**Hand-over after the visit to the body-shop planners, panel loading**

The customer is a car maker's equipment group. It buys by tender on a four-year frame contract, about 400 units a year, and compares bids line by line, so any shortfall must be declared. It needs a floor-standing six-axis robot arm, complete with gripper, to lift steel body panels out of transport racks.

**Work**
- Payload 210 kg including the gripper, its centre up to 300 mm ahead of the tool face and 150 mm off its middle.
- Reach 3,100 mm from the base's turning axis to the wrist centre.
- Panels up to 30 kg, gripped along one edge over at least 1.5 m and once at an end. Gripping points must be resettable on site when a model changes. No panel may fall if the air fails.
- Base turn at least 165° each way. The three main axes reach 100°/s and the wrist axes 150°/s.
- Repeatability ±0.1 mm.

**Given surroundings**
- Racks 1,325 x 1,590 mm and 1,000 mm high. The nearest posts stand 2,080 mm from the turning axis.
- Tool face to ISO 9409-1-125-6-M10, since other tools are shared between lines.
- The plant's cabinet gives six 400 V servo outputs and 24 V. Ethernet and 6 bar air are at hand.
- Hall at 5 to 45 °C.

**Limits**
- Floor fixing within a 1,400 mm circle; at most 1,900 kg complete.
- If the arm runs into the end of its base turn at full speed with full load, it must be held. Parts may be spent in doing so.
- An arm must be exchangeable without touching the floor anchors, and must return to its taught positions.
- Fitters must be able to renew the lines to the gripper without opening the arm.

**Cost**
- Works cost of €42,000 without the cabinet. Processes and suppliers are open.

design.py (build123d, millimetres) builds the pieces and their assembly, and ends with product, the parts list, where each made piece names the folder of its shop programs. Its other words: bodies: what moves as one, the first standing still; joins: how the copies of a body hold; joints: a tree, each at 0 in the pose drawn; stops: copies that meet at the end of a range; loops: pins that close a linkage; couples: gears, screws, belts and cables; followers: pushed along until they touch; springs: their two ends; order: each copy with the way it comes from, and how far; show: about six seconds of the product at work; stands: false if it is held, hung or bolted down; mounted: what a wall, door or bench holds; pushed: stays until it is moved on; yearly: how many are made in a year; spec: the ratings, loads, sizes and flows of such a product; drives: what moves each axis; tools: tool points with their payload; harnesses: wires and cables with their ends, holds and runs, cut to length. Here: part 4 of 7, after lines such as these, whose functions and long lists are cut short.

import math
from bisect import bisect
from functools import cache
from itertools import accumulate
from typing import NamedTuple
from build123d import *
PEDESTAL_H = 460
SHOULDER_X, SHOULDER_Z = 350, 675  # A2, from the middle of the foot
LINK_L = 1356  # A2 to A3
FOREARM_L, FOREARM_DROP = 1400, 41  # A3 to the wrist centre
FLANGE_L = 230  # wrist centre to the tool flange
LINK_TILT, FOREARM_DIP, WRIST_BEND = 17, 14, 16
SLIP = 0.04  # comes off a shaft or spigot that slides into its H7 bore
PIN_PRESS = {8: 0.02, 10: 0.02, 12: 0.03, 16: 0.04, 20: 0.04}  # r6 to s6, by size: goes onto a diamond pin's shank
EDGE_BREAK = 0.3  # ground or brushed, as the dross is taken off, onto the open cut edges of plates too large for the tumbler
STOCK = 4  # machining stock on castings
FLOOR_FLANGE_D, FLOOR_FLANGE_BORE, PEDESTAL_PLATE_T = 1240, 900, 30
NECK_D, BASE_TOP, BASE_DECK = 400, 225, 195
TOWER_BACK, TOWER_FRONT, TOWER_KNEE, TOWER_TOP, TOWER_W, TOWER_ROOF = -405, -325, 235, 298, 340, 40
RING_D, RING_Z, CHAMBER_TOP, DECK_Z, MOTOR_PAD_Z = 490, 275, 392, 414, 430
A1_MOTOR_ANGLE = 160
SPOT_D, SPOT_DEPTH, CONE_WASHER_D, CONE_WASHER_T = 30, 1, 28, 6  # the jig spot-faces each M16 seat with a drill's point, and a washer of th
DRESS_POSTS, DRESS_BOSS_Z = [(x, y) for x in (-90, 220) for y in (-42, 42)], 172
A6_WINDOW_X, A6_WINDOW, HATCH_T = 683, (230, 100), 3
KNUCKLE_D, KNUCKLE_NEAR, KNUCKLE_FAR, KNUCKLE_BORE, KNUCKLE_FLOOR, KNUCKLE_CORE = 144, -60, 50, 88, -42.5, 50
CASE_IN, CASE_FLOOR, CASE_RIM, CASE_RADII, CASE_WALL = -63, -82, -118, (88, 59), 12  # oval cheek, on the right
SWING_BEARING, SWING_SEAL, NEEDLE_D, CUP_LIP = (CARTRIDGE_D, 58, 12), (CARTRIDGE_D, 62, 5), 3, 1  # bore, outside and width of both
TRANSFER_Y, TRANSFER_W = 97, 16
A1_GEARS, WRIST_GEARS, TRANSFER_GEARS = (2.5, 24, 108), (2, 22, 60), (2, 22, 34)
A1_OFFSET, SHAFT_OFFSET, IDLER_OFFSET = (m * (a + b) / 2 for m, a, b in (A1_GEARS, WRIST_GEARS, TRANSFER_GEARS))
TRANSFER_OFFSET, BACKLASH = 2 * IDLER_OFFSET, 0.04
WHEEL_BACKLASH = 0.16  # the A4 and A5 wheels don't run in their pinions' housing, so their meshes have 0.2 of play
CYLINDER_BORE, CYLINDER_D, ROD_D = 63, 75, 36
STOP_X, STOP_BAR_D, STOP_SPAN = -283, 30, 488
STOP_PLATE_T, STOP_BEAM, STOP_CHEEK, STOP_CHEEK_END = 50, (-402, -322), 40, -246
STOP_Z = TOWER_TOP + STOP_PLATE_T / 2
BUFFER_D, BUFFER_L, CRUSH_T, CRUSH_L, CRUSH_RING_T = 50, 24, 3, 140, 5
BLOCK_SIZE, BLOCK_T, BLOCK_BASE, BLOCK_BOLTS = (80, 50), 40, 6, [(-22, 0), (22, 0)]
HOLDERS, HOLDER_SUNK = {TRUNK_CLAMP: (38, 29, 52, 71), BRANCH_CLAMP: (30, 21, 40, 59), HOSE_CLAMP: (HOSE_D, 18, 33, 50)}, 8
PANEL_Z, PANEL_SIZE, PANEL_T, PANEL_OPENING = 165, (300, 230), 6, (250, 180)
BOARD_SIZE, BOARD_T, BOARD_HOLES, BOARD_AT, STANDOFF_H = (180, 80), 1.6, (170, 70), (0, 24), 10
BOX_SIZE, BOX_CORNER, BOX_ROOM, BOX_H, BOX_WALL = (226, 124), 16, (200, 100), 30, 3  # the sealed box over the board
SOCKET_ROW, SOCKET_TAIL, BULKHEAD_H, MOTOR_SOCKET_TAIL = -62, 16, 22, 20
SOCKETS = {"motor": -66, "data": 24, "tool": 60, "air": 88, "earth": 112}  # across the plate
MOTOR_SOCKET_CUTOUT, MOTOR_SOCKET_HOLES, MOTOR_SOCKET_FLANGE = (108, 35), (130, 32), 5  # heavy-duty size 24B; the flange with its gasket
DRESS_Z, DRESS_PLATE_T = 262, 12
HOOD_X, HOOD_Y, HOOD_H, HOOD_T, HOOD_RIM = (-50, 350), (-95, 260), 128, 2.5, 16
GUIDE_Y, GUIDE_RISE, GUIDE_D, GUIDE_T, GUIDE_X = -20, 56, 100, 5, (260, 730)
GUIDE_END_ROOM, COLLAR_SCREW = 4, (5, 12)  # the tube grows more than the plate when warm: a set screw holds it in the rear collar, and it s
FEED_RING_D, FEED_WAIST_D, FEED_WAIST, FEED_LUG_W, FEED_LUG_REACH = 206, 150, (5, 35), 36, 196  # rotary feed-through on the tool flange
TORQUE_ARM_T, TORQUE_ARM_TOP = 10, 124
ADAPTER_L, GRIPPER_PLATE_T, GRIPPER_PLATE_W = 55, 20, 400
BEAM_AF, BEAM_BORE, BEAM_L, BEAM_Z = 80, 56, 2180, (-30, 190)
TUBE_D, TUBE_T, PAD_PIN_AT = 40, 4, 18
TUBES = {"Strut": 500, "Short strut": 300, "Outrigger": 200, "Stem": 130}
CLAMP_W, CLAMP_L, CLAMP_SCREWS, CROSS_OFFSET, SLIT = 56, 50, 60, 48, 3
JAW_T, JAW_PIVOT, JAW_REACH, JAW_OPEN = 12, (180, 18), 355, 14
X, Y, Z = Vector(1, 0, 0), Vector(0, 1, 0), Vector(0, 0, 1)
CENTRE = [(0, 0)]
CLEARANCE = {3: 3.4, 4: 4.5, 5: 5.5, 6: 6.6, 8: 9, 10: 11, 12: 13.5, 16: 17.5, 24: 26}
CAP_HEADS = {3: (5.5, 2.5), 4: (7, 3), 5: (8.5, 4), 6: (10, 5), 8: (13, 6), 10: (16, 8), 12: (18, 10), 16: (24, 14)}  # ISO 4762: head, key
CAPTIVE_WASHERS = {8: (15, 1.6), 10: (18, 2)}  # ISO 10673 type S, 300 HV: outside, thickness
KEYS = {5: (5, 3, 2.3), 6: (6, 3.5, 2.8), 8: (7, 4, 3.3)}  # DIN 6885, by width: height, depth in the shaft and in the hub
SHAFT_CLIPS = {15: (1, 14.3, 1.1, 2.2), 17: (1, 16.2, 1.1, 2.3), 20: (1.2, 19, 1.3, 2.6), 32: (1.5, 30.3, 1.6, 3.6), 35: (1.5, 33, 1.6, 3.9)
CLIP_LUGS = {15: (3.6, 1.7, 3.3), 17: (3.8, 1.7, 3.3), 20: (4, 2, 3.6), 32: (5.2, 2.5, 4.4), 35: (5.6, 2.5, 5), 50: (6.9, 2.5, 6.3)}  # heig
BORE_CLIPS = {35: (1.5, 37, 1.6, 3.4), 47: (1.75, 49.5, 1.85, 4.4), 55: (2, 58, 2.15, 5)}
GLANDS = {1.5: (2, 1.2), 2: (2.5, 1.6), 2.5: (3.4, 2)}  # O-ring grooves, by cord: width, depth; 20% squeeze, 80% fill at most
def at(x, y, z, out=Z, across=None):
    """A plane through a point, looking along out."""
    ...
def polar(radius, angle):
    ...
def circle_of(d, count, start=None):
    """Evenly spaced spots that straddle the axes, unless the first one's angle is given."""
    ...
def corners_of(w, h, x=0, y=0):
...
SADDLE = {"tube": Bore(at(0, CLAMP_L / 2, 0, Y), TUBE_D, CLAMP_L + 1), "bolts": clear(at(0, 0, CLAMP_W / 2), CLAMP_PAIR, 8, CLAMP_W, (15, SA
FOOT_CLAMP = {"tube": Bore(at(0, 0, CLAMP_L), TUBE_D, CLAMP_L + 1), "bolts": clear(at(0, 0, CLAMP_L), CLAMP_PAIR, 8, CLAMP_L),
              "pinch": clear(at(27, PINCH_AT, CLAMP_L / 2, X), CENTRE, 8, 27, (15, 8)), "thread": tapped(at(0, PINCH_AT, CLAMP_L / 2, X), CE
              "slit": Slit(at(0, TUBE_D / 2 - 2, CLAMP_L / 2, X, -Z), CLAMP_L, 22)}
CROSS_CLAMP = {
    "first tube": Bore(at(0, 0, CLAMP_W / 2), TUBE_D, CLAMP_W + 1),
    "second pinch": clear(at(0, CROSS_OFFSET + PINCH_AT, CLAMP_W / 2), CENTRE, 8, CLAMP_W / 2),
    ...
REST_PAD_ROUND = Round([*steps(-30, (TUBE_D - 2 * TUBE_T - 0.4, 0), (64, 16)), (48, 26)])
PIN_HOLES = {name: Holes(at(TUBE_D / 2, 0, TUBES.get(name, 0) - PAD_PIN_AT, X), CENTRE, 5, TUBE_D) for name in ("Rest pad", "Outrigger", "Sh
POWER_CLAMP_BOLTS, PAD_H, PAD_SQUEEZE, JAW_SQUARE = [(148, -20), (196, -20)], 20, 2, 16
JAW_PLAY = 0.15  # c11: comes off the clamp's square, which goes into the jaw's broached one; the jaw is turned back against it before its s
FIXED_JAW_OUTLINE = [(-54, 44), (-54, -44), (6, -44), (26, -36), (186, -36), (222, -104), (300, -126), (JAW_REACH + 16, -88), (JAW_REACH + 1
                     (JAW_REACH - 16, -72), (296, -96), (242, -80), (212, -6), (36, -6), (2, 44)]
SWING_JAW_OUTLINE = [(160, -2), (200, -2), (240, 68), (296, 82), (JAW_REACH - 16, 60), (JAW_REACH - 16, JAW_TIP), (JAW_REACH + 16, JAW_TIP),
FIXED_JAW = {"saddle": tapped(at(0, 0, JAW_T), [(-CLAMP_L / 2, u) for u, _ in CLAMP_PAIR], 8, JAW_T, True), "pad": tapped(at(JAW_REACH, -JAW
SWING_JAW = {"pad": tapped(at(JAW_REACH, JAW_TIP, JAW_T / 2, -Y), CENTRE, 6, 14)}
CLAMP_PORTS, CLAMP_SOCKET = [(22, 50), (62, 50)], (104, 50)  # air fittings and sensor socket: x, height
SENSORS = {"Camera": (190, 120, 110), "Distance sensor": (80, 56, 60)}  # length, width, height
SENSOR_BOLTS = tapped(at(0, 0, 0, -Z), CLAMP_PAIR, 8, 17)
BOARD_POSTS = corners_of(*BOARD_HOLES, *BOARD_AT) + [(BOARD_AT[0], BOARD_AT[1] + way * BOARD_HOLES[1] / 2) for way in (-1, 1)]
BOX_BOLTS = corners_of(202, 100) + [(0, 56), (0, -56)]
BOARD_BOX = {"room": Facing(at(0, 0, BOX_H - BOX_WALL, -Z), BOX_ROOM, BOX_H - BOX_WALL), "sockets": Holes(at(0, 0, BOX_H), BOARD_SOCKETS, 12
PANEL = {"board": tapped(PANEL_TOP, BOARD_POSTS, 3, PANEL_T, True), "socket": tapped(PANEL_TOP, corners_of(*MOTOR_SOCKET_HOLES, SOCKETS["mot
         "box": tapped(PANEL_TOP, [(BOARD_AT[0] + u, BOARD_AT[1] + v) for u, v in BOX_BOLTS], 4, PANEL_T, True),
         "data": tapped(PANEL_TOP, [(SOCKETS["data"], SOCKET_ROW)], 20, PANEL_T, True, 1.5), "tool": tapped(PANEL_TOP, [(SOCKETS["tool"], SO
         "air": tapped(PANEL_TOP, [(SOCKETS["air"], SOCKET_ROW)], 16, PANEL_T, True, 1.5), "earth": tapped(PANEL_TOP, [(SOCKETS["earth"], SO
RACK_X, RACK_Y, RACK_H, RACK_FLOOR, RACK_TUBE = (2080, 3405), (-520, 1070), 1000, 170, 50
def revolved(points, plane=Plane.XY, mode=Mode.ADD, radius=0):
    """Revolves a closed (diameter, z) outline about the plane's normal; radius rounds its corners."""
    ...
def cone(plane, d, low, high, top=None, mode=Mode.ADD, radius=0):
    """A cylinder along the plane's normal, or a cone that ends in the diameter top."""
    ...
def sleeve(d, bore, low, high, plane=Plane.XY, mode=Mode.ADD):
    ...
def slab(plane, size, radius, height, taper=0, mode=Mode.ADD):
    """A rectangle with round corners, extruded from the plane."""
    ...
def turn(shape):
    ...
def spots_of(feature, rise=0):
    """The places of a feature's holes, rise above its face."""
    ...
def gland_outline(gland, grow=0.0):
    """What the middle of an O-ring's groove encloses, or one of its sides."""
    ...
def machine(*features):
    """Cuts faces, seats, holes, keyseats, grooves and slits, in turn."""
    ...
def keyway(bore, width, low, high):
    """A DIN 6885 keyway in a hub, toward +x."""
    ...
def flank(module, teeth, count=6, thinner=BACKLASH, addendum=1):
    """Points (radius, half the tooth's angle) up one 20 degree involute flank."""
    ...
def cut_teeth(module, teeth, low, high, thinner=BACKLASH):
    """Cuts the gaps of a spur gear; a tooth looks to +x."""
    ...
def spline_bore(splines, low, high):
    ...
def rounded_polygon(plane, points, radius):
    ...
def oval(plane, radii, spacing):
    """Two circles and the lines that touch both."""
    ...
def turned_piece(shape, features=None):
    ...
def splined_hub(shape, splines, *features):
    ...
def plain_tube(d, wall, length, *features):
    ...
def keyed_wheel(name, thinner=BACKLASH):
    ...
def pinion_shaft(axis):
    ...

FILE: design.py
def yoke_outline(grow=0):
    """The A1 stop's bracket from above: a beam with a cheek at each end."""
    (back, front), inner, outer = STOP_BEAM, STOP_SPAN / 2, STOP_SPAN / 2 + STOP_CHEEK
    half = [(front, inner), (STOP_CHEEK_END, inner), (STOP_CHEEK_END, outer), (back + STOP_CHEEK, outer), (back, inner)]
    with BuildSketch() as plan:
        add(rounded_polygon(Plane.XY, half + [(x, -y) for x, y in half[::-1]], 11))
        if grow:
            offset(amount=grow)
    return plan.sketch


# ================================================================ sheet metal
def bracket(name):
    line, (x0, x1), thickness, radius, holes = BRACKETS[name]
    with BuildPart() as bent:
        with BuildLine(Plane.YZ.offset((x0 + x1) / 2)) as middle:
            FilletPolyline(*line, radius=radius + thickness / 2)
        with BuildSketch(Plane(middle.wire() @ 0, X, middle.wire() % 0)):
            Rectangle(x1 - x0, thickness)
        sweep(path=middle.wire())
        machine(*holes.values())
    return bent.part


def panel_blank():
    with BuildSketch() as blank:
        RectangleRounded(*PANEL_SIZE, 10)
        with Locations(*PANEL_BOLTS):
            Circle(CLEARANCE[6] / 2, mode=Mode.SUBTRACT)
        with Locations((SOCKETS["motor"], SOCKET_ROW)):
            RectangleRounded(*MOTOR_SOCKET_CUTOUT, 2, mode=Mode.SUBTRACT)
    return blank.sketch

def hatch_blank():
    with BuildSketch() as blank:
        RectangleRounded(*HATCH_SIZE, 14)
        with Locations(*HATCH_BOLTS):
            Circle(CLEARANCE[5] / 2, mode=Mode.SUBTRACT)
    return blank.sketch


def hatch_gasket_blank():
    with BuildSketch() as blank:
        add(hatch_blank())
        RectangleRounded(*A6_WINDOW, 16, mode=Mode.SUBTRACT)
    return blank.sketch


def box_gasket_blank():
    with BuildSketch() as blank:
        RectangleRounded(*BOX_SIZE, BOX_CORNER)
        RectangleRounded(*BOX_ROOM, 25, mode=Mode.SUBTRACT)
        with Locations(*BOX_BOLTS):
            Circle(CLEARANCE[4] / 2, mode=Mode.SUBTRACT)
    return blank.sketch


def gasket_blank():
    with BuildSketch() as blank:
        add(oval(Plane.XY, CASE_RADII, TRANSFER_OFFSET))
        for spot, radius in zip(CROSS_SPOTS, CASE_RADII):
            with Locations(spot):
                Circle(radius - CASE_WALL, mode=Mode.SUBTRACT)
        with Locations(*IDLER_SPOT):
            Circle(SWING_FRAME["idler room"].d / 2, mode=Mode.SUBTRACT)
        with Locations(*CASE_BOLTS):
            Circle(CLEARANCE[5] / 2, mode=Mode.SUBTRACT)
    return blank.sketch


def flat_piece(blank, thickness, features, edge_break=0):
    with BuildPart() as piece:
        extrude(blank, thickness, Z)
        if edge_break:
            chamfer(piece.faces().filter_by(Axis.Z).edges(), edge_break)
        machine(*features.values())
    return piece.part


@cache
def make_resolver_board():
    with BuildPart() as board:
        with BuildSketch():
            Rectangle(*BOARD_SIZE)
            with Locations(*[(u - BOARD_AT[0], v - BOARD_AT[1]) for u, v in BOARD_POSTS]):
                Circle(1.6, mode=Mode.SUBTRACT)
        extrude(amount=BOARD_T)
    return board.part


# ================================================================ dress pack
def hood_plan(grow=0.0, nose=True):
    """The hood's outline: a box with a round back and a nose over the inlet."""
    (x0, x1), (y0, y1), side = HOOD_X, HOOD_Y, 2 * INLET_Y - HOOD_Y[1]
    front = {(x1, side): 30, (NOSE_X, side): 20, (NOSE_X, y1): 20} if nose else {(x1, y1): HOOD_CORNER}
    corners = {(x0, y0): HOOD_CORNER, (x1, y0): HOOD_CORNER, **front, (x0, y1): 170}
    with BuildSketch() as plan:
        Polygon(*corners, align=None)
        for corner, radius in corners.items():
            fillet(plan.vertices().sort_by_distance(corner)[0], radius)
        if grow:
            offset(amount=grow)
    return plan.sketch


def hood_form(wall=0.0):
    ahead, up = polar(1, HOOD_DRAFT)
    with BuildPart() as nose:  # a round boss; below its middle the sides run down with draft
        extrude(oval(at(HOOD_X[1] - 90, INLET_Y, NOSE_Z - 100, X, Z), (NOSE_R - wall + 100 * up, NOSE_R - wall), 100), 200, X)
        split(bisect_by=Plane((NOSE_X - wall, 0, 0), Y, (-ahead, 0, -up)))
        fillet(nose.faces().sort_by(Axis.X)[-1].edges(), NOSE_EDGE - wall)
        split(bisect_by=Plane.XY)
    with BuildPart() as form:
        extrude(hood_plan(-wall, False), HOOD_H - wall, Z, taper=HOOD_DRAFT)
        fillet(form.edges().group_by(Axis.Z)[-1], HOOD_EDGE - wall)
        add(nose.part)
    return form.part


@cache
def make_dress_hood():
    with BuildPart() as hood:
        add(hood_form())
        extrude(hood_plan(HOOD_RIM), HOOD_T, Z)
        add(hood_form(HOOD_T), mode=Mode.SUBTRACT)
        machine(*HOOD.values())
    return hood.part


def dress_blank():
    with BuildSketch() as blank:
        add(hood_plan(HOOD_RIM))
        with Locations((GUIDE_X[1] + 24, GUIDE_Y)):
            RectangleRounded(500, 76, 10, align=(Align.MAX, Align.CENTER))
        with Locations((DRESS_POSTS[0][0] - 20, 0)):
            RectangleRounded(120, 124, 16, align=(Align.MIN, Align.CENTER))
        rim = blank.wire().order_edges()
        fillet([blank.vertices().sort_by_distance(edge @ 1)[0] for edge, after in zip(rim, [*rim[1:], rim[0]]) if (edge % 1).dot(after % 0) < 0.9], 3)  # its four inside corners
        with Locations(*DRESS_POSTS):
            Circle(CLEARANCE[10] / 2, mode=Mode.SUBTRACT)
        with Locations((INLET_X, INLET_Y)):
            SlotOverall(120, 60, mode=Mode.SUBTRACT)  # the tool lines come up here
    return blank.sketch


# ================================================================ gripper
BEAM_OUTLINE = circle_of(BEAM_AF / math.cos(math.pi / 8), 8)
FOOT_CLAMP_OUTLINE = [(way * x, y) for way in (1, -1) for x, y in [(26, -CLAMP_W / 2), (CLAMP_SPAN / 2, -14), (CLAMP_SPAN / 2, 14), (20, 22), (20, PINCH_END)][::way]]


def beam(name):
    with BuildPart() as profile:
        with BuildSketch(Plane.XZ):
            Polygon(*BEAM_OUTLINE, align=None)
            Circle(BEAM_BORE / 2, mode=Mode.SUBTRACT)
        extrude(amount=BEAM_L / 2, both=True)
        machine(*BEAMS[name].values())
    return profile.part


def gripper_blank():
    with BuildSketch() as blank:
        with Locations((0, sum(PLATE_SPAN) / 2)):
            RectangleRounded(GRIPPER_PLATE_W, PLATE_SPAN[1] - PLATE_SPAN[0], 16)
        with Locations((0, sum(BEAM_Z) / 2 + 36)):
            SlotOverall(190, 56, mode=Mode.SUBTRACT)
        Circle(GRIPPER_PLATE["pilot"].cored / 2, mode=Mode.SUBTRACT)
    return blank.sketch


def torque_arm_blank():
    with BuildSketch() as blank:
        add(rounded_polygon(Plane.XY, TORQUE_ARM_OUTLINE, 4))
        Circle(99, mode=Mode.SUBTRACT)
    return blank.sketch


@cache
def make_saddle_clamp():
    with BuildPart() as saddle:
        Box(CLAMP_SPAN, CLAMP_L, CLAMP_W)
        machine(*SADDLE.values())
    return saddle.part


def foot_clamp_outline():
    with BuildSketch() as plan:
        add(rounded_polygon(Plane.XY, FOOT_CLAMP_OUTLINE, 0))
        fillet(plan.vertices().group_by(Axis.Y)[-2], 11)
    return plan.sketch


@cache
def make_foot_clamp():
    with BuildPart() as foot:
        extrude(foot_clamp_outline(), CLAMP_L, Z)
        machine(*FOOT_CLAMP.values())
    return foot.part


@cache
def make_cross_clamp():
    with BuildPart() as cross:
        with Locations((0, CROSS_OFFSET / 2)):
            Box(CLAMP_W, CROSS_OFFSET + 2 * PINCH_END, CLAMP_W)
        machine(*CROSS_CLAMP.values())
    return cross.part


def jaw_blank(points):
    """A jaw's outline: the bow and the hub are rounded widely, the other corners lightly."""
    with BuildSketch() as blank:
        add(rounded_polygon(Plane.XY, points, 0))
        for x, y in points:
            fillet(blank.vertices().sort_by_distance((x, y))[0], 42 if abs(y) > 50 else 19 if (x, y) == SWING_JAW_OUTLINE[0] else 4)
    return blank.sketch


def fixed_jaw_blank():
    with BuildSketch() as blank:
        add(jaw_blank(FIXED_JAW_OUTLINE))
        with Locations(*POWER_CLAMP_BOLTS):
            Circle(CLEARANCE[8] / 2, mode=Mode.SUBTRACT)
    return blank.sketch


def swing_jaw_blank(square=JAW_SQUARE):
    with BuildSketch() as blank:
        add(jaw_blank(SWING_JAW_OUTLINE))
        with Locations(JAW_PIVOT):
            Rectangle(square, square, mode=Mode.SUBTRACT)
    return blank.sketch


# ================================================================ pieces that their tables describe in full
@cache
def make_cable_tube():
    return turned_piece(CABLE_TUBE_ROUND)


@cache
def make_pinion_washer():
    return turned_piece(PINION_WASHER_ROUND)


@cache
def make_tube_liner():
    return turned_piece(LINER_ROUND)


@cache
def make_seal_carrier():
    return turned_piece(SEAL_CARRIER_ROUND)


@cache
def make_interface_bracket():
    return bracket("Interface bracket")


@cache
def make_base_bracket():
    return bracket("Base bracket")


@cache
def make_mast_bracket():
    return bracket("Mast bracket")


@cache
def make_wrist_bracket():
    return bracket("Wrist bracket")


@cache
def make_stop_bracket():
    return flat_piece(yoke_outline(), STOP_PLATE_T, STOP_YOKE)


@cache
def make_stop_bar():
    return turned_piece(STOP_BAR_ROUND, STOP_BAR)


@cache
def make_crush_tube():
    return plain_tube(BUFFER_D, CRUSH_T, CRUSH_L)


@cache
def make_crush_ring():
    return turned_piece(CRUSH_RING_ROUND)


@cache
def make_cone_washer():
    return turned_piece(CONE_WASHER_ROUND)


@cache
def make_foot_cover():
    return turned_piece(FOOT_COVER_ROUND, FOOT_COVER)


@cache
def make_cover_gasket():
    return flat_piece(gasket_blank(), GASKET_T, {})


@cache
def make_link_cap():
    return turned_piece(LINK_CAP_ROUND, LINK_CAP)


@cache
def make_a3_sleeve():
    return splined_hub(A3_SLEEVE_ROUND, MAIN_SPLINES)


@cache
def make_a3_shaft():
    with BuildPart() as shaft:
        turn(A3_SHAFT_ROUND)
        for span in A3_SPLINES:
            cut_teeth(*MAIN_SPLINES[:2], *span)
    return shaft.part


@cache
def make_drive_tube():
    return turned_piece(DRIVE_TUBE_ROUND, DRIVE_TUBE)


@cache
def make_mitre_spacer():
    return turned_piece(SPACER_ROUND)


@cache
def make_centre_shaft():
    with BuildPart() as shaft:
        turn(CENTRE_SHAFT_ROUND)
        machine(*CENTRE_SHAFT.values())
        cut_teeth(*WRIST_SPLINES[:2], *CENTRE_SPLINES)
    return shaft.part


@cache
def make_a5_cover():
    return turned_piece(A5_COVER_ROUND, A5_COVER)


@cache
def make_cross_shaft():
    return turned_piece(CROSS_SHAFT_ROUND, CROSS_SHAFT)


@cache
def make_cartridge():
    return turned_piece(CARTRIDGE_ROUND, CARTRIDGE)


@cache
def make_transfer_wheel():
    with BuildPart() as wheel:
        turn(IDLER_ROUND)
        cut_teeth(TRANSFER_GEARS[0], TRANSFER_GEARS[2], 0, TRANSFER_W)
    return wheel.part


@cache
def make_idler_pin():
    return turned_piece(IDLER_PIN_ROUND)


@cache
def make_motor_spacer():
    return turned_piece(MOTOR_SPACER_ROUND, MOTOR_SPACER)


@cache
def make_a6_sleeve():
    return splined_hub(A6_SLEEVE_ROUND, WRIST_SPLINES, *HUB.values())


@cache
def make_transfer_pinion():
    return keyed_wheel("Transfer pinion")


@cache
def make_a4_wheel():
    return keyed_wheel("A4 wheel", WHEEL_BACKLASH)


@cache
def make_a5_wheel():
    return keyed_wheel("A5 wheel", WHEEL_BACKLASH)


@cache
def make_tool_flange():
    return turned_piece(TOOL_FLANGE_ROUND, TOOL_FLANGE)


@cache
def make_drive_hub():
    return splined_hub(HUB_ROUND, WRIST_SPLINES, *HUB.values())


@cache
def make_a4_pinion():
    return pinion_shaft("A4")


@cache
def make_a5_pinion():
    return pinion_shaft("A5")


@cache
def make_balancer_pin():
    return turned_piece(PIN_ROUND, PIN)


@cache
def make_balancer_barrel():
    return turned_piece(BARREL_ROUND)


@cache
def make_piston():
    return turned_piece(PISTON_ROUND, PISTON)


@cache
def make_piston_rod():
    return turned_piece(ROD_ROUND)


@cache
def make_rod_gland():
    return turned_piece(GLAND_ROUND)


@cache
def make_pin_cap():
    return turned_piece(PIN_CAP_ROUND)


@cache
def make_torque_arm():
    return flat_piece(torque_arm_blank(), TORQUE_ARM_T, TORQUE_ARM)


@cache
def make_gripper_plate():
    return flat_piece(gripper_blank(), GRIPPER_PLATE_T, GRIPPER_PLATE, EDGE_BREAK)


@cache
def make_lower_beam():
    return beam("Lower beam")


@cache
def make_upper_beam():
    return beam("Upper beam")


@cache
def make_outrigger():
    return plain_tube(TUBE_D, TUBE_T, TUBES["Outrigger"], PIN_HOLES["Outrigger"])


@cache
def make_strut():
    return plain_tube(TUBE_D, TUBE_T, TUBES["Strut"])


@cache
def make_short_strut():
    return plain_tube(TUBE_D, TUBE_T, TUBES["Short strut"], PIN_HOLES["Short strut"])


@cache
def make_stem():
    return plain_tube(TUBE_D, TUBE_T, TUBES["Stem"], PIN_HOLES["Stem"])


@cache
def make_fixed_jaw():
    return flat_piece(fixed_jaw_blank(), JAW_T, FIXED_JAW)


@cache
def make_swing_jaw():
    return flat_piece(swing_jaw_blank(), JAW_T, SWING_JAW)


@cache
def make_rest_pad():
    return turned_piece(REST_PAD_ROUND, {"pin": PIN_HOLES["Rest pad"]})


@cache
def make_dress_post():
    return turned_piece(DRESS_POST_ROUND)


@cache
def make_guide_tube():
    return plain_tube(GUIDE_D, GUIDE_T, GUIDE_L - GUIDE_END_ROOM)


@cache
def make_guide_collar():
    return turned_piece(COLLAR_ROUND, COLLAR)


@cache
def make_spring_seat():
    return turned_piece(SEAT_ROUND)


@cache
def make_return_spring():
    return plain_tube(SPRING_D, SPRING_WIRE, SPRING_L)


@cache
def make_hose_outlet():
    return turned_piece(OUTLET_ROUND)


@cache
def make_dress_plate():
    return flat_piece(dress_blank(), DRESS_PLATE_T, DRESS_PLATE, EDGE_BREAK)


@cache
def make_hatch_cover():
    return flat_piece(hatch_blank(), HATCH_T, {})


@cache
def make_hatch_gasket():
    return flat_piece(hatch_gasket_blank(), GASKET_T, {})


@cache
def make_box_gasket():
    return flat_piece(box_gasket_blank(), GASKET_T, {})


@cache
def make_board_box():
    with BuildPart() as box:
        slab(Plane.XY, BOX_SIZE, BOX_CORNER, BOX_H)
        machine(*BOARD_BOX.values())
    return box.part


@cache
def make_connector_plate():
    return flat_piece(panel_blank(), PANEL_T, PANEL)


# ================================================================ bought: motors
def motor_section(motor, z, relieved=True, shrink=0):
    """The square of a motor, its corners cut, or hollowed for the screws."""
    with BuildSketch(Plane.XY.offset(z)) as square:
        Rectangle(motor.square - shrink, motor.square - shrink)
        chamfer(square.vertices(), motor.square / 12)
        if relieved:
            with Locations(*corners_of(motor.square, motor.square)):
                side = 2 * (motor.square / 2 - motor_bolts(motor)[0][0] + motor.screw + 1)
                RectangleRounded(side, side, motor.screw, mode=Mode.SUBTRACT)
    return square.sketch


@cache
def stator(motor):
    with BuildPart() as housing:
        extrude(motor_section(motor, 0, False), -motor.flange)
        extrude(motor_section(motor, -motor.flange, shrink=4), motor.flange - motor.ends[0])
        extrude(motor_section(motor, -motor.ends[0]), 14)
        cone(Plane.XY, motor.spigot - SLIP, 0, 3.5)
        cone(Plane.XY, motor.square * 0.55, -motor.ends[0], -30, mode=Mode.SUBTRACT)
        cone(Plane.XY, motor.splines.d + 8, -30, 4, mode=Mode.SUBTRACT)
        machine(clear(Plane.XY, motor_bolts(motor), motor.screw, motor.flange))
    return housing.part


MOTOR_END_THREAD = tapped(at(0, 0, MAIN_MOTOR.shaft_l), CENTRE, 12, 28)  # DIN 332 centre hole


@cache
def rotor(motor):
    splines, journal = motor.splines, motor.splines.d + 8 - SLIP
    with BuildPart() as shaft:
        turn(Round(steps(12 - motor.ends[2], (journal, 12 - motor.ends[0]), (motor.square * 0.55 - 2, -34), (journal, 4), (splines.tip, motor.shaft_l)), [], [spline_neck(splines, 4)]))
        cut_teeth(*splines[:2], 4 + splines.run_out, motor.shaft_l)
        if motor is MAIN_MOTOR:
            machine(MOTOR_END_THREAD)
    return shaft.part


@cache
def brake(motor):
    with BuildPart() as housing:
        extrude(motor_section(motor, -motor.ends[1], shrink=4), motor.ends[1] - motor.ends[0])
        extrude(motor_section(motor, -motor.ends[1]), 12)
        cone(Plane.XY, motor.splines.d + 8, -motor.ends[1], 0, mode=Mode.SUBTRACT)
    return housing.part


@cache
def resolver(motor):
    with BuildPart() as cap:
        extrude(motor_section(motor, -motor.ends[2], shrink=12), motor.ends[2] - motor.ends[1])
        chamfer(cap.edges().group_by(Axis.Z)[0], 4)
        cone(Plane.XY, motor.splines.d + 9, 8 - motor.ends[2], 0, mode=Mode.SUBTRACT)
    return cap.part


def socket_seats(motor):
    """Where the power socket stands on the brake, and the resolver socket on the cap."""
    return at(motor.square / 2 - 2, SOCKET_SPACING / 2, 30 - motor.ends[1], X, -Z), at(motor.square / 2 - 6, -SOCKET_SPACING / 2, -sum(motor.ends[1:]) / 2, X, -Z)


@cache
def angle_socket():
    with BuildPart() as socket:
        slab(Plane.XY, (26, 26), 3, 4)
        cone(Plane.XY, 20, 4, SOCKET_RISE)
        cone(at(0, 0, SOCKET_RISE - 1, X), 23, -13, SOCKET_L, radius=1.5)
    return socket.part


# ================================================================ bought: reducers
def reducer_inside(unit):
    """Section of the main bearings, the carrier's journal, and where its output flange begins."""
    ring = math.ceil(unit.spigot / 20)
    return ring, unit.spigot - 4 * ring, unit.out - thread_depth(unit.carrier_screw) - 8

def carrier_bolts(axis):
    unit = REDUCERS[axis]
    if unit is A5_REDUCER:
        return clear(at(0, 0, -unit.back, -Z), unit.carrier_spots, unit.carrier_screw, unit.back + unit.out, (18, 10))
    return tapped(at(0, 0, unit.out), unit.carrier_spots, unit.carrier_screw, thread_depth(unit.carrier_screw))


def o_ring_z(unit):
    """Where the O-ring lies on the case's spigot, if that is long enough."""
    return 26 if unit is A5_REDUCER else -8 if unit.back > 12 else None


@cache
def reducer_case(axis):
    unit = REDUCERS[axis]
    ring, journal, neck = reducer_inside(unit)
    outside = steps(-unit.back, (unit.spigot - SLIP, 0), (unit.d, unit.flange), *[(unit.nose, unit.front)] * (unit.front > unit.flange))
    bore = steps(-unit.back, (journal + 2 * ring, ring - unit.back), (journal + ring, neck - ring - 1), (journal + 2 * ring, neck - 1), (unit.carrier + 12, unit.front))
    with BuildPart() as case:
        turn(Round(outside, bore, [(unit.spigot - 4, o_ring_z(unit) - 1.7, 3.4)] if o_ring_z(unit) else []))
        machine(clear(at(0, 0, unit.flange), unit.case_spots, unit.case_screw, unit.flange))
        if unit is A4_REDUCER:
            machine(Holes(at(0, 0, unit.flange), WRIST_BOLTS, GEAR_HOUSING["wrist bolts"].sink[0], unit.flange))  # the whole wrist unbolts through these, with its oil shut in
    return case.part


@cache
def reducer_carrier(axis):
    unit = REDUCERS[axis]
    _, journal, neck = reducer_inside(unit)
    pilot = [(KNUCKLE_BORE - SLIP, unit.out + 3)] * (unit is A5_REDUCER)
    shaft = unit.shaft.outside
    with BuildPart() as carrier:
        turn(Round(steps(-unit.back, (journal - SLIP, neck), (unit.carrier - SLIP, unit.out), *pilot)))
        for (d, low), (_, high) in zip(shaft[::2], shaft[1::2]):
            cone(Plane.XY, d + 2 * SLIP, low - 0.1, high + 0.1, mode=Mode.SUBTRACT)
        if unit.hollow:
            cone(Plane.XY, unit.hollow, max(shaft)[1], unit.out + 3, mode=Mode.SUBTRACT)
        machine(carrier_bolts(axis))
        if axis in CARRIER_PINS:
            machine(Holes(at(0, 0, unit.out), CARRIER_PINS[axis], 16, 20, "reamed", False))
        if unit is A6_REDUCER:
            machine(Holes(at(0, 0, unit.out), FLANGE_DOWEL, 8, 10, "reamed", False))
    return carrier.part


@cache
def reducer_input(axis):
    unit = REDUCERS[axis]
    with BuildPart() as shaft:
        turn(unit.shaft)
        if axis in INPUT_KEYSEATS:
            machine(INPUT_KEYSEATS[axis])
        elif unit is A1_REDUCER:
            machine(CENTRE_GEAR_BOLTS)
        else:
            spline_bore(MAIN_SPLINES, unit.shaft.bore[0][1], unit.shaft.bore[1][1])
    return shaft.part


@cache
def reducer_bearing(axis):
    ring, journal, _ = reducer_inside(REDUCERS[axis])
    return turned_piece(Round(steps(0, (journal + 2 * ring, ring)), steps(0, (journal, ring))))


# ================================================================ bought: machine elements
@cache
def lip_seal(d, outside, width):
    h = outside - d
    with BuildPart() as seal:
        revolved([(d + 0.3 * h, 0), (outside, 0), (outside, width), (outside - 0.28 * h, width), (outside - 0.28 * h, 0.3 * width), (d + 0.42 * h, 0.3 * width), (d + 0.3 * h, 0.95 * width), (d, 0.8 * width), (d, 0.65 * width)])
    return seal.part


@cache
def twin_seal(name):
    """Two lips back to back, between two oil rooms."""
    d, outside, width, _ = TWIN_SEALS[name]
    h = outside - d
    half = [(outside, 0), (outside - 0.28 * h, 0), (outside - 0.28 * h, 0.4 * width), (d + 0.45 * h, 0.4 * width), (d + 0.3 * h, 0.03 * width), (d, 0.1 * width), (d, 0.2 * width), (d + 0.25 * h, 0.45 * width)]
    with BuildPart() as seal:
        revolved(half + [(across, width - z) for across, z in half[::-1]])
    return seal.part


@cache
def block_buffer():
    with BuildPart() as block:
        slab(Plane.XY, BLOCK_SIZE, 6, BLOCK_T)
        fillet(block.edges().group_by(Axis.Z)[-1], 3)
        machine(clear(at(0, 0, BLOCK_T), BLOCK_BOLTS, 8, BLOCK_T, (14, BLOCK_T - BLOCK_BASE)))
    return block.part


@cache
def o_ring(bore, cord):
    with BuildPart() as ring:
        Torus((bore + cord) / 2, cord / 2)
    return ring.part


@cache
def make_housing_o_ring():
    gland = GEAR_HOUSING["O-ring"]
    line = gland_outline(gland).wire()
    with BuildPart() as ring:
        with BuildSketch(Plane(line @ 0, Z, line % 0)):
            Circle(gland.cord / 2)
        sweep(path=line)
    return ring.part


@cache
def bearing_ring(name, outer):
    d, outside, width = BEARINGS[name][:3]
    race = d + 0.32 * (outside - d)
    with BuildPart() as ring:
        sleeve(*((outside, race + 0.5) if outer else (race, d)), 0, width)
    return ring.part


def make_needle_cup():
    d, outside, width = SWING_BEARING
    with BuildPart() as cup:
        sleeve(outside, d + NEEDLE_D, 0, width)
        cone(Plane.XY, d + SLIP + 2 * NEEDLE_D, CUP_LIP, width - CUP_LIP, mode=Mode.SUBTRACT)
    return cup.part


def make_needle_row():
    d, _, width = SWING_BEARING
    with BuildPart() as row:
        sleeve(d + 2 * NEEDLE_D, d + SLIP, CUP_LIP + SLIP, width - CUP_LIP - SLIP)
    return row.part


@cache
def mitre_gear(module, teeth, face, bore, hub, back, key):
    """Its apex is the origin and its hub lies toward +z."""
    pitch, slant = module * teeth / 2, math.sqrt(0.5)
    reach, virtual = pitch / slant, teeth / slant
    small = 1 - face / reach
    tip, root = [(2 * (pitch + h * slant), pitch - h * slant) for h in (module, -2.4 * module)]
    boss = (bore + 8, back - 6) if bore > 20 else (bore + 5, back - 1.5)
    side = [polar(r, 180 / virtual - angle + 0.1) for r, angle in flank(module, virtual, 4, 0.1)]
    side = [(reach - 1.3 * module, side[0][1]), *side[1:], (side[-1][0] + 1, side[-1][1] + 0.7)]
    points = [Vector(0, 0, 2 * pitch) + Vector(slant, 0, -slant) * u + Y * v for u, v in side + [(u, -v) for u, v in side[::-1]]]
    gap = Solid.make_loft([Wire.make_polygon([p * f for p in points]) for f in (small - 0.06, 1.06)], True)
    with BuildPart() as gear:
        revolved([(bore, root[1] * small), (root[0] * small, root[1] * small), (tip[0] * small, tip[1] * small), tip, root, (hub, root[1]), (hub, boss[1]), boss, (boss[0], back), (bore, back)])
        with PolarLocations(0, teeth, 180 / teeth):
            add(gap, mode=Mode.SUBTRACT)
        keyway(bore, key, 0, back)
    return gear.part


@cache
def parallel_key(width, length):
    with BuildPart() as key:
        with BuildSketch():
            SlotOverall(length, width)
        extrude(amount=KEYS[width][0])
        chamfer(key.faces().sort_by(Axis.Z)[0].edges() + key.faces().sort_by(Axis.Z)[-1].edges(), 0.3)
    return key.part


@cache
def shaft_circlip(d):
    (thickness, groove, _, width), (lug, hole, gap) = SHAFT_CLIPS[d], CLIP_LUGS[d]
    inner, across = groove / 2, gap / 2 + hole
    with BuildPart() as ring:
        with BuildSketch() as flat:
            with Locations((0, 0.2 * width)):
                Circle(inner + 0.8 * width)
            with Locations((-across, -0.6 * inner), (across, -0.6 * inner)):
                Rectangle(2 * hole, inner + lug, align=(Align.CENTER, Align.MAX))
            Circle(inner + lug, mode=Mode.INTERSECT)
            Circle(inner, mode=Mode.SUBTRACT)
            Rectangle(gap, inner + 2 * lug, align=(Align.CENTER, Align.MAX), mode=Mode.SUBTRACT)
            fillet(flat.vertices(), 0.15 * width)
            down = math.sqrt((inner + lug - hole) ** 2 - across**2)
            with Locations((-across, -down), (across, -down)):
                Circle(hole / 2, mode=Mode.SUBTRACT)
        extrude(amount=thickness)
    return ring.part


@cache
def bore_circlip(d):
    thickness, groove, _, width = BORE_CLIPS[d]
    with BuildPart() as ring:
        with BuildSketch():
            Circle(groove / 2)
            with Locations((0, -0.2 * width)):
                Circle(groove / 2 - 0.8 * width, mode=Mode.SUBTRACT)
            Rectangle(d / 5, d, align=(Align.CENTER, Align.MAX), mode=Mode.SUBTRACT)
        extrude(amount=thickness)
    return ring.part


def hexagon(across, low, high, mode=Mode.ADD):
    with BuildSketch(Plane.XY.offset(low)) as flats:
        RegularPolygon(across / 2, 6, major_radius=False)
    extrude(flats.sketch, high - low, Z, mode=mode)


@cache
def cap_screw(d, length):
    head, key = CAP_HEADS[d]
    with BuildPart() as screw:
        revolved([(0, -length), (d - 1.2, -length), (d, 0.6 - length), (d, 0), (head, 0), (head, 0.9 * d), (head - 0.2 * d, d), (0, d)])
        hexagon(key, 0.45 * d, d, Mode.SUBTRACT)
    return screw.part


@cache
def washer_screw(d, length):
    outside, thickness = CAPTIVE_WASHERS[d]
    with BuildPart() as screw:
        add(Pos(0, 0, thickness) * cap_screw(d, length))
        cone(Plane.XY, outside, 0, thickness)
    return screw.part


@cache
def make_set_screw(d=6, length=6):
    with BuildPart() as screw:
        turn(Round(steps(-length, (d, 0))))
        hexagon(d / 2, -3, 0, Mode.SUBTRACT)
    return screw.part


@cache
def make_foot_bolt():
    with BuildPart() as bolt:
        turn(Round(steps(-60, (24, 1))))
        hexagon(36, 0, 15)
    return bolt.part


@cache
def hexagon_nut(d, across, height):
    with BuildPart() as nut:
        hexagon(across, 0, height)
        cone(Plane.XY, d, 0, height, mode=Mode.SUBTRACT)
    return nut.part


@cache
def plain_pin(d, length):
    return turned_piece(Round(steps(min(length, 0), (d, max(length, 0)))))


@cache
def diamond_pin(d, length, shank, step=0):
    """Its shank is pressed in; its head bears only across x, so that the distance to the round pin or spigot may stray."""
    with BuildPart() as pin:
        turn(Round([*steps(0, (d + step + PIN_PRESS[d + step], shank), (d - SLIP, length - 3)), (d - 2, length)]))
        with BuildSketch(Plane.XY.offset(shank)) as relief:
            Circle(0.7 * d)
            Polygon((0.35 * d, 0), (0, 0.65 * d), (-0.35 * d, 0), (0, -0.65 * d), align=None, mode=Mode.SUBTRACT)
        extrude(relief.sketch, length - shank, mode=Mode.SUBTRACT)
    return pin.part


@cache
def make_breather():
    with BuildPart() as breather:
        turn(Round(steps(-5, (5, 0), (7, 8))))
        hexagon(8, 0, 4)
    return breather.part


@cache
def make_oil_plug():
    with BuildPart() as plug:
        turn(Round(steps(-12, (16, 0), (21, 3))))
        hexagon(8, -4.5, 3, Mode.SUBTRACT)
    return plug.part


@cache
def make_guide_ring():
    with BuildPart() as ring:
        sleeve(CYLINDER_BORE - GUIDE_RING_PLAY, CYLINDER_BORE - 2 * GUIDE_RING_T, 0, GUIDE_RING_W - 0.2)
        Box(CYLINDER_BORE, 2, 3 * GUIDE_RING_W, align=(Align.MIN, Align.CENTER, Align.CENTER), mode=Mode.SUBTRACT)
    return ring.part


@cache
def make_accumulator():
    with BuildPart() as vessel:
        cone(Plane.XY, 120, -190, -36, radius=52)
        cone(Plane.XY, 40, -44, -20)
        cone(Plane.XY, 34, -198, -184)
        hexagon(41, -20, 0)
        cone(Plane.XY, 18, 0, 16)
        cone(Plane.XY, 108, -184, -42, mode=Mode.SUBTRACT, radius=46)
        cone(Plane.XY, 8, -50, 16, mode=Mode.SUBTRACT)
    return vessel.part


@cache
def make_pressure_gauge():
    with BuildPart() as gauge:
        cone(Plane.XY, 16, -12, 0)
        hexagon(22, 0, 12)
        cone(Plane.XY, 50, 12, 36, radius=3)
    return gauge.part


@cache
def make_filling_coupling():
    with BuildPart() as coupling:
        cone(Plane.XY, 16, -12, 16)
        hexagon(22, 0, 9)
        cone(Plane.XY, 20, 16, 36, radius=2)
    return coupling.part


# ================================================================ bought: electrics and air
@cache
def clamp_half(name):
    bore, height, _, length = HOLDERS[name]
    with BuildPart() as half:
        slab(Plane.XY, (length, 30), 5, height)
        cone(at(0, 0, 0, Y), bore, -20, 20, mode=Mode.SUBTRACT)
        machine(clear(at(0, 0, height), holder_pair(name), 6, height, (11, HOLDER_SUNK)))
    return half.part


@cache
def make_standoff():
    with BuildPart() as post:
        turn(Round(steps(-6, (3, -0.75), (2.35, 0))))
        with BuildSketch():
            RegularPolygon(5.5 / 2, 6, major_radius=False, rotation=30)
        extrude(amount=STANDOFF_H)
        cone(Plane.XY, 3, STANDOFF_H - 6, STANDOFF_H, mode=Mode.SUBTRACT)
    return post.part


@cache
def make_motor_socket():
    with BuildPart() as socket:
        slab(Plane.XY, (140, 43), 4, MOTOR_SOCKET_FLANGE)
        slab(Plane.XY, (118, 42), 5, 28)
        slab(Plane.XY, (MOTOR_SOCKET_CUTOUT[0] - 2, MOTOR_SOCKET_CUTOUT[1] - 2), 2, -MOTOR_SOCKET_TAIL)
        slab(Plane.XY.offset(14), (108, 34), 3, 14, mode=Mode.SUBTRACT)
        machine(clear(at(0, 0, MOTOR_SOCKET_FLANGE), corners_of(*MOTOR_SOCKET_HOLES), 4, MOTOR_SOCKET_FLANGE))
    return socket.part


@cache
def bulkhead(thread, across, nose, bore):
    """A socket, union or stud that screws into a plate from outside."""
    with BuildPart() as fitting:
        cone(Plane.XY, thread, -SOCKET_TAIL, 0)
        hexagon(across, 0, 5)
        cone(Plane.XY, nose, 5, BULKHEAD_H)
        if bore:
            cone(Plane.XY, bore, 10, BULKHEAD_H, mode=Mode.SUBTRACT)
    return fitting.part


@cache
def make_tie_mount():
    with BuildPart() as mount:
        slab(Plane.XY, (20, 10), 2, 8)
        slab(Plane.XY.offset(3), (8, 12), 0, 3, mode=Mode.SUBTRACT)
        cone(Plane.XY, 6, -10, 0)
    return mount.part


@cache
def make_feed_through_rotor():
    with BuildPart() as rotor:
        turn(FEED_ROTOR_ROUND)
        for port in FEED_OUTLETS:
            cone(port, 13, -GRIPPER_PLATE_T, 0)
        machine(*FEED_ROTOR.values())
    return rotor.part


@cache
def make_feed_through_ring():
    low, high = FEED_WAIST[0] + 0.1, FEED_WAIST[1] - 0.1
    with BuildPart() as ring:
        sleeve(FEED_RING_D, FEED_WAIST_D, low, high)
        slab(at(FEED_LUG_REACH - 55, 0, low), (110, FEED_LUG_W), 3, high - low)
        for port in FEED_INLETS:
            cone(port, 13, -9, 0)
    return ring.part


VALVE_STATIONS = [-100 + 40 * k for k in range(6)]  # five valves, each with two air fittings and a sensor socket, and the cameras' Ethernet switch
VALVE_PORTS = [[at(x, VALVE_SIZE[1] / 2 + 8, z, Y) for z in (16, 40, 64)] for x in VALVE_STATIONS]
VALVE_SUPPLY = [at(-VALVE_SIZE[0] / 2 - 8, 0, z, -X) for z in (40, 62)]  # bus, air


@cache
def make_valve_terminal():
    width, height, depth = VALVE_SIZE
    with BuildPart() as terminal:
        slab(Plane.XY, (width, height), 4, depth)
        for x in VALVE_STATIONS:
            slab(at(x, 0, depth), (34, height - 14), 3, 22)
        for port in (*VALVE_SUPPLY, *[port for station in VALVE_PORTS for port in station]):
            cone(port, 13, -9, 0)
        machine(VALVE_THREADS)
    return terminal.part


POWER_CLAMP_THREADS = tapped(Plane.XY, POWER_CLAMP_BOLTS, 8, 16)
CLAMP_SHAFT_THREAD = tapped(at(0, 0, JAW_T), CENTRE, 8, 18)


@cache
def make_power_clamp():
    """Flat cylinder and toggle head; the fixed jaw lies on z = 0."""
    with BuildPart() as clamp:
        slab(at(172, 5, 0), (88, 86), 14, -54)
        slab(at(8, 0, -27, X), (68, 46), 20, 122)
        for x, top in (*CLAMP_PORTS, CLAMP_SOCKET):
            cone(at(x, 0, -27, Y), 14, 30, top)
        cone(at(*JAW_PIVOT, 0), 24, -54, 0, mode=Mode.SUBTRACT)
        machine(POWER_CLAMP_THREADS)
    return clamp.part


@cache
def make_clamp_shaft():
    with BuildPart() as shaft:
        turn(Round(steps(-57, (30, -54.2), (24 - SLIP, 0.5))))
        slab(Plane.XY, (JAW_SQUARE - JAW_PLAY, JAW_SQUARE - JAW_PLAY), 1, JAW_T)
        machine(CLAMP_SHAFT_THREAD)
    return shaft.part


def sensor_socket(name):
    length, _, height = SENSORS[name]
    return at(0, -height / 2 - 4, length / 4, -Y)


@cache
def sensor(name):
    """It stands on its saddle at z = 0 and looks along z."""
    length, width, height = SENSORS[name]
    with BuildPart() as housing:
        slab(Plane.XY, (max(width - 20, 78), height - 14), 10, length * 0.45)
        slab(Plane.XY.offset(length * 0.4), (width, height), 14, length * 0.6)
        chamfer(housing.edges().group_by(Axis.Z)[-1], 5)
        cone(sensor_socket(name), 12, -12, 0)
        machine(SENSOR_BOLTS, Bore(at(0, 0, length), width / 4, 3, spots=[(-width / 5, 0), (width / 5, 0)]))
    return housing.part


# ================================================================ what the robot works on
@cache
def make_panel_rack():
    (x0, x1), (y0, y1), floor = RACK_X, RACK_Y, RACK_FLOOR
    bars = [((x, y, 0), (x, y, RACK_H), RACK_TUBE) for x in RACK_X for y in RACK_Y]
    bars += [((x, y0, floor), (x, y1, floor), 64) for x in RACK_X] + [((x0, y, floor), (x1, y, floor), 64) for y in RACK_Y]
    bars += [((x0, y, floor), (x1, y, floor), 44) for y in (-330, 0, 320, 640, 870)] + [((x, y0, floor), (x, y1, floor), 40) for x in (2440, 3020)]
    bars += [((x0, y, 50), (x1, y, 50), 44) for y in RACK_Y]
    for y, z, inner in ((y0, 730, (2460, 2965)), (y1, 770, (2480, 3005))):  # gates of the two end walls
        bars += [bar for post, x in zip(RACK_X, inner) for bar in (((post, y, z), (x + math.copysign(17, x - post), y, z), 34), ((x, y, floor), (x, y, z), 34))]
    combs = [(2696, y0, 950), (2965, y0, 940), (2440, 870, 720), (2852, 640, 830)]
    bars += [((x, y, floor), (x, y, z), 46) for x, y, z in (*combs, (2460, y0, 1020), (2690, y1, 955), (3090, 640, 760))]
    bars += [((x, y, z), (x + 30, y + (70 if y < 0 else -70), z), 14) for x, y, top in combs for z in range(330, top - 30, 90)]
    bars += [((2637, y0, floor), (2637, y0, 1015), 26), ((2460, y0, 1002), (2637, y0, 1002), 24), ((2280, y0, 730), (2280, -330, 730), 28), ((2280, -330, floor), (2280, -330, 745), 30), ((2852, 640, 730), (3090, 640, 730), 22)]
    feet = [(x + way * 100, y) for x, way in ((x0, -1), (x1, 1)) for y in (-460, 0, 480, 900)] + [(x0 - 130, 1090), (x1 + 155, 1090)]
    for x, y in feet:  # the floor guides that locate it
        top = 300 if y > y1 else floor
        bars += [((x, y, 0), (x, y, top + 22), 48), ((x, y, floor), (min(max(x, x0), x1), y, floor), 42)]
    with BuildPart() as rack:
        add([slab(Plane(a, z_dir=Vector(b) - Vector(a)), (size, size), 0, math.dist(a, b), mode=Mode.PRIVATE) for a, b, size in bars])
        with Locations(*[(x, y, 6) for x, y in feet + [(x, y) for x in RACK_X for y in RACK_Y]]):
            Box(96, 96, 12)
    return rack.part


# ================================================================ where each copy stands, in the order of assembly
FOOT = Pos(0, 0, PEDESTAL_H)
SHOULDER = FOOT * Pos(SHOULDER_X, 0, SHOULDER_Z) * Rot(0, LINK_TILT, 0)
ELBOW = SHOULDER * Pos(0, 0, LINK_L) * Rot(0, FOREARM_DIP - LINK_TILT, 0)
WRIST = ELBOW * Pos(FOREARM_L, 0, -FOREARM_DROP)
SWING = WRIST * Rot(0, WRIST_BEND, 0)
TOOL = SWING * Pos(FLANGE_L, 0, 0)
OVER = Rot(180, 0, 0)
PLACES, BODIES, JOINS, JOINTS, COUPLES = {}, {"base": []}, [], [], []


def on(frame, x, y, z, out=Z, across=None):
    return frame * at(x, y, z, out, across).location


def point(place, x=0, y=0, z=0):
    return [round(v, 4) for v in (place * Pos(x, y, z)).position]


def heading(place, way=Z):
    return [round(v, 7) for v in (place * Pos(way)).position - place.position]


def put(name, body, *places):
    """Stands copies of a piece on a body, and gives their names."""
    first = len(PLACES.setdefault(name, []))
    PLACES[name] += places
    copies = [f"{name}-{first + k}" for k in range(1, len(places) + 1)]
    BODIES.setdefault(body, []).extend(copies)
    return copies


def last(name):
    return f"{name}-{len(PLACES[name])}"


def place_of(copy):
    name, _, number = copy.rpartition("-")
    return PLACES[name][int(number) - 1]


def fit(copies, way=Z, travel=60, **joins):
    """A step: the copies come from that side of the first one. joins: how, and to which copy, they are joined."""
    JOINS.extend([copy, other, how] for how, other in joins.items() for copy in copies)
    return {"put": copies, "from": heading(place_of(copies[0]), way), "travel": travel}


def thread_in(copies, frame, *moves, **joins):
    """A step with several straight moves, given from its place outward."""
    return {"put": fit(copies, **joins)["put"], "path": [heading(frame, move) for move in moves]}


def group(name, frame, way, travel, *parts):
    """Steps that are done aside, and the step that brings the whole in."""
    return [{"group": name, "steps": [{"put": parts[0]["put"]}, *parts[1:]]}, {"put": ["@" + name], "from": heading(frame, way), "travel": travel}]


def screws(d, length, body, frame, holes, rise=0, kind="Cap screw"):
    """A step: cap screws (class 12.9, zinc flake, set with thread locker) in a feature's holes, their heads rise above its face.
    Where one bears on or threads into aluminium it is drawn only to 3, 5, 8 or 15 kN (M4, M5, M6, M8: 2.2, 4.5, 8 or 20 N m), under 220 MPa at its head.
    An M12 on a motor's flange or a pin's cap is drawn to 24 kN (50 N m). Those that hold a reducer's steel case to aluminium are drawn to 35 or 55 kN (M10, M12: 60 or 110 N m).
    The hatch's are drawn to 2 kN (1.8 N m). One that bears on or threads into plastic has a nylon patch for the locker, and is drawn to 0.6 or 0.8 kN (M5, M6: 0.6 or 0.9 N m)."""
    return fit(put(f"{kind} M{d}x{length}", body, *[frame * spot for spot in spots_of(holes, rise)]), Z, length + 2)


def washer_screws(*words):
    """A step: class 10.9 screws with captive washers, for the joints in aluminium that carry load.
    M10 is drawn to 35 kN (60 N m) and M8 to 22 kN (30 N m): 220 and 195 MPa under the washer, where 6061 bears 360."""
    return screws(*words, kind="Washer screw")


def one_by_one(step):
    return [{**step, "put": [copy]} for copy in step["put"]]


def plugs(body, frame, port):
    return fit(put("Oil plug", body, *[frame * spot for spot in spots_of(port, -port.sink[1] if port.sink else 0)]), Z, 20)


def hinge(name, parent, child, place, way=Z, **more):
    JOINTS.append({"name": name, "type": "hinge", "on": parent, "moves": child, "at": point(place), "axis": heading(place, way), **more})


def couple(follows, drive, ratio, follower, driver, **more):
    COUPLES.append({"follows": follows, "drive": drive, "ratio": ratio, "between": [follower, driver], **more})


def bearing(name, place, inner, outer, way, travel, shaft=None, housing=None):
    """A step: both rings of a bearing, each on its body, pressed on the shaft or into the housing."""
    rings = put(name + " inner ring", inner, place) + put(name + " outer ring", outer, place)
    JOINS.extend([ring, seat, "press"] for ring, seat in zip(rings, (shaft, housing)) if seat)
    return fit(rings, way, travel)


def key(body, frame, seat):
    return put(f"Key {seat.width}x{seat.length}", body, frame * seat.plane.location * Pos(0, 0, -KEYS[seat.width][1]))


def o_ring_step(bore, cord, body, place, way=Z, travel=40):
    return fit(put(f"O-ring {bore}x{cord}", body, place), way, travel)


def in_gland(frame, gland):
    return frame * gland.plane.location * Pos(0, 0, -GLANDS[gland.cord][1] / 2)


def face_ring_step(body, frame, gland):
    return o_ring_step(gland.bore, gland.cord, body, in_gland(frame, gland), Z, 10)


SOCKET_TURNS = {"A1": 90, "A2": 90, "A3": -90, "A4": -135, "A5": -135, "A6": 0}  # from backward
MOTOR_SOCKETS = {}


def motor_copies(axis, body, rotor_body, place, rotor_place=None):
    size, motor = ("Main", MAIN_MOTOR) if axis < "A4" else ("Wrist", WRIST_MOTOR)
    MOTOR_SOCKETS[axis] = put(f"{size} motor socket", body, *[place * seat.location * Rot(0, 0, SOCKET_TURNS[axis]) for seat in socket_seats(motor)])
    return [copy for part in ("stator", "brake", "resolver") for copy in put(f"{size} motor {part}", body, place)] + put(f"{size} motor rotor", rotor_body, rotor_place or place) + MOTOR_SOCKETS[axis]


def motor_screws(motor, body, place, length=0):
    return screws(motor.screw, length or (35 if motor is MAIN_MOTOR else 25), body, place, clear(at(0, 0, -motor.flange, -Z), motor_bolts(motor), motor.screw, 0))


def reducer_copies(axis, case_body, carrier_body, place, input_turn=0, carrier_place=None):
    unit = REDUCERS[axis]
    ring, _, neck = reducer_inside(unit)
    return (put(f"{axis} reducer case", case_body, place) + put(f"{axis} reducer carrier", carrier_body, carrier_place or place) + put(f"{axis} reducer input", f"{axis} input", place * Rot(0, 0, input_turn))
            + put(f"{axis} main bearing", case_body, place * Pos(0, 0, -unit.back), place * Pos(0, 0, neck - ring - 1)) + put(f"{axis} output seal", case_body, place * Pos(0, 0, unit.front - 1) * OVER)
            + (put(f"{axis} O-ring", case_body, place * Pos(0, 0, o_ring_z(unit))) if o_ring_z(unit) else []))


def pinned_reducer(axis, body, place, carrier_place):
    """Both pins are pressed in on the bench, with the carrier's back on the anvil, so that no force passes the main bearings.
    The diamond pin's narrow lands let the link's holes lie 0.1 nearer or further apart."""
    return group(f"{axis} reducer", place, Z, 120,
                 fit(reducer_copies(axis, body, "link", place, 180, carrier_place)),
                 *[fit(put(name, "link", carrier_place * Pos(*spot, REDUCERS[axis].out - 20)), Z, 25, press=last(f"{axis} reducer carrier"))
                   for name, spot in zip(("Carrier pin", "Carrier diamond pin"), CARRIER_PINS[axis])])


def link_screws(length, holes):
    return [fit(put("Cone washer", "link", *[SHOULDER * spot for spot in spots_of(holes, -CONE_SUNK)]), Z, 20), screws(16, length, "link", SHOULDER, holes, CONE_WASHER_T - CONE_SUNK)]


def buffer_steps(names, body, frame, table):
    seats = [table[f"{which} buffer"] for which in ("first", "second")]
    return [step for name, seat in zip(names, seats) for step in (fit(put(name, body, frame * seat.plane.location), Z, 20), screws(8, 20, body, frame, seat, BLOCK_BASE) | {"travel": 50})]


HOLDS, CLAMP_LIDS = {}, []


def harness_clamp(hold, name, body, frame, holes, screw_length):
    """The step for the lower half of a clamp; its upper half and screws wait until the harness is laid."""
    height = HOLDERS[name][1]
    place = frame * holes.plane.location * Pos(0, 0, height)
    lower = put(name, body, place * OVER)
    HOLDS[hold] = {"by": lower[0], "at": point(place), "along": heading(place, Y)}
    CLAMP_LIDS.extend([fit(put(name, body, place), Z, 25), screws(6, screw_length, body, frame, holes, 2 * height - HOLDER_SUNK)])
    return fit(lower, -Z, 25)


# ---------------------------------------------------------------- pedestal, base and A1
drum = [put(name, "base", Pos(0, 0, PEDESTAL_PLATE_T) * Rot(0, 0, angle))[0] for name, angle in (("Drum half", -45), ("Rear drum half", 135))]
ORDER = [{"put": put("Floor flange", "base", Pos())}, fit(drum[:1], weld="Floor flange-1"), fit(drum[1:], weld="Floor flange-1"), fit(put("Top plate", "base", FOOT * Pos(0, 0, -FOOT_SEAT_Z)), weld=drum[0])]
JOINS += [[*drum, "weld"], ["Top plate-1", drum[1], "weld"]]  # MAG seams
A1_PLACE, A1_MOTOR = on(FOOT, 0, 0, RING_Z, -Z), FOOT * A1_MOTOR_FACE.location * OVER
A1_GEAR = FOOT * Pos(0, 0, RING_Z - CENTRE_GEAR_BOLTS.plane.origin.Z)
A1_PINION = FOOT * Pos(*polar(A1_OFFSET, A1_MOTOR_ANGLE), MOTOR_PAD_Z - 4 - A1_PINION_L) * Rot(0, 0, A1_MOTOR_ANGLE + 180 / A1_GEARS[1])
BASE_BRACKET = FOOT * Pos(BASE_BRACKET_X, 0, BASE_DECK - STOCK)
STOP_BRACKET, STOP_LINE = FOOT * Pos(0, 0, TOWER_TOP), on(FOOT, STOP_X, -STOP_SPAN / 2, STOP_Z, Y)
CRUSH_STACK = CRUSH_L + 2 * CRUSH_RING_T


def crush_steps(end):
    """What is slid onto one end of the stop's bar: a buffer, and a crush tube between two rings."""
    return [fit(put("Stop buffer", "base", end * Pos(0, 0, CRUSH_STACK)), -Z, 180, glue="Stop bar-1"), fit(put("Crush ring", "base", end * Pos(0, 0, CRUSH_STACK) * OVER), Z, 160),
            fit(put("Crush tube", "base", end * Pos(0, 0, CRUSH_RING_T)), -Z, 160), fit(put("Crush ring", "base", end), -Z, 20)]
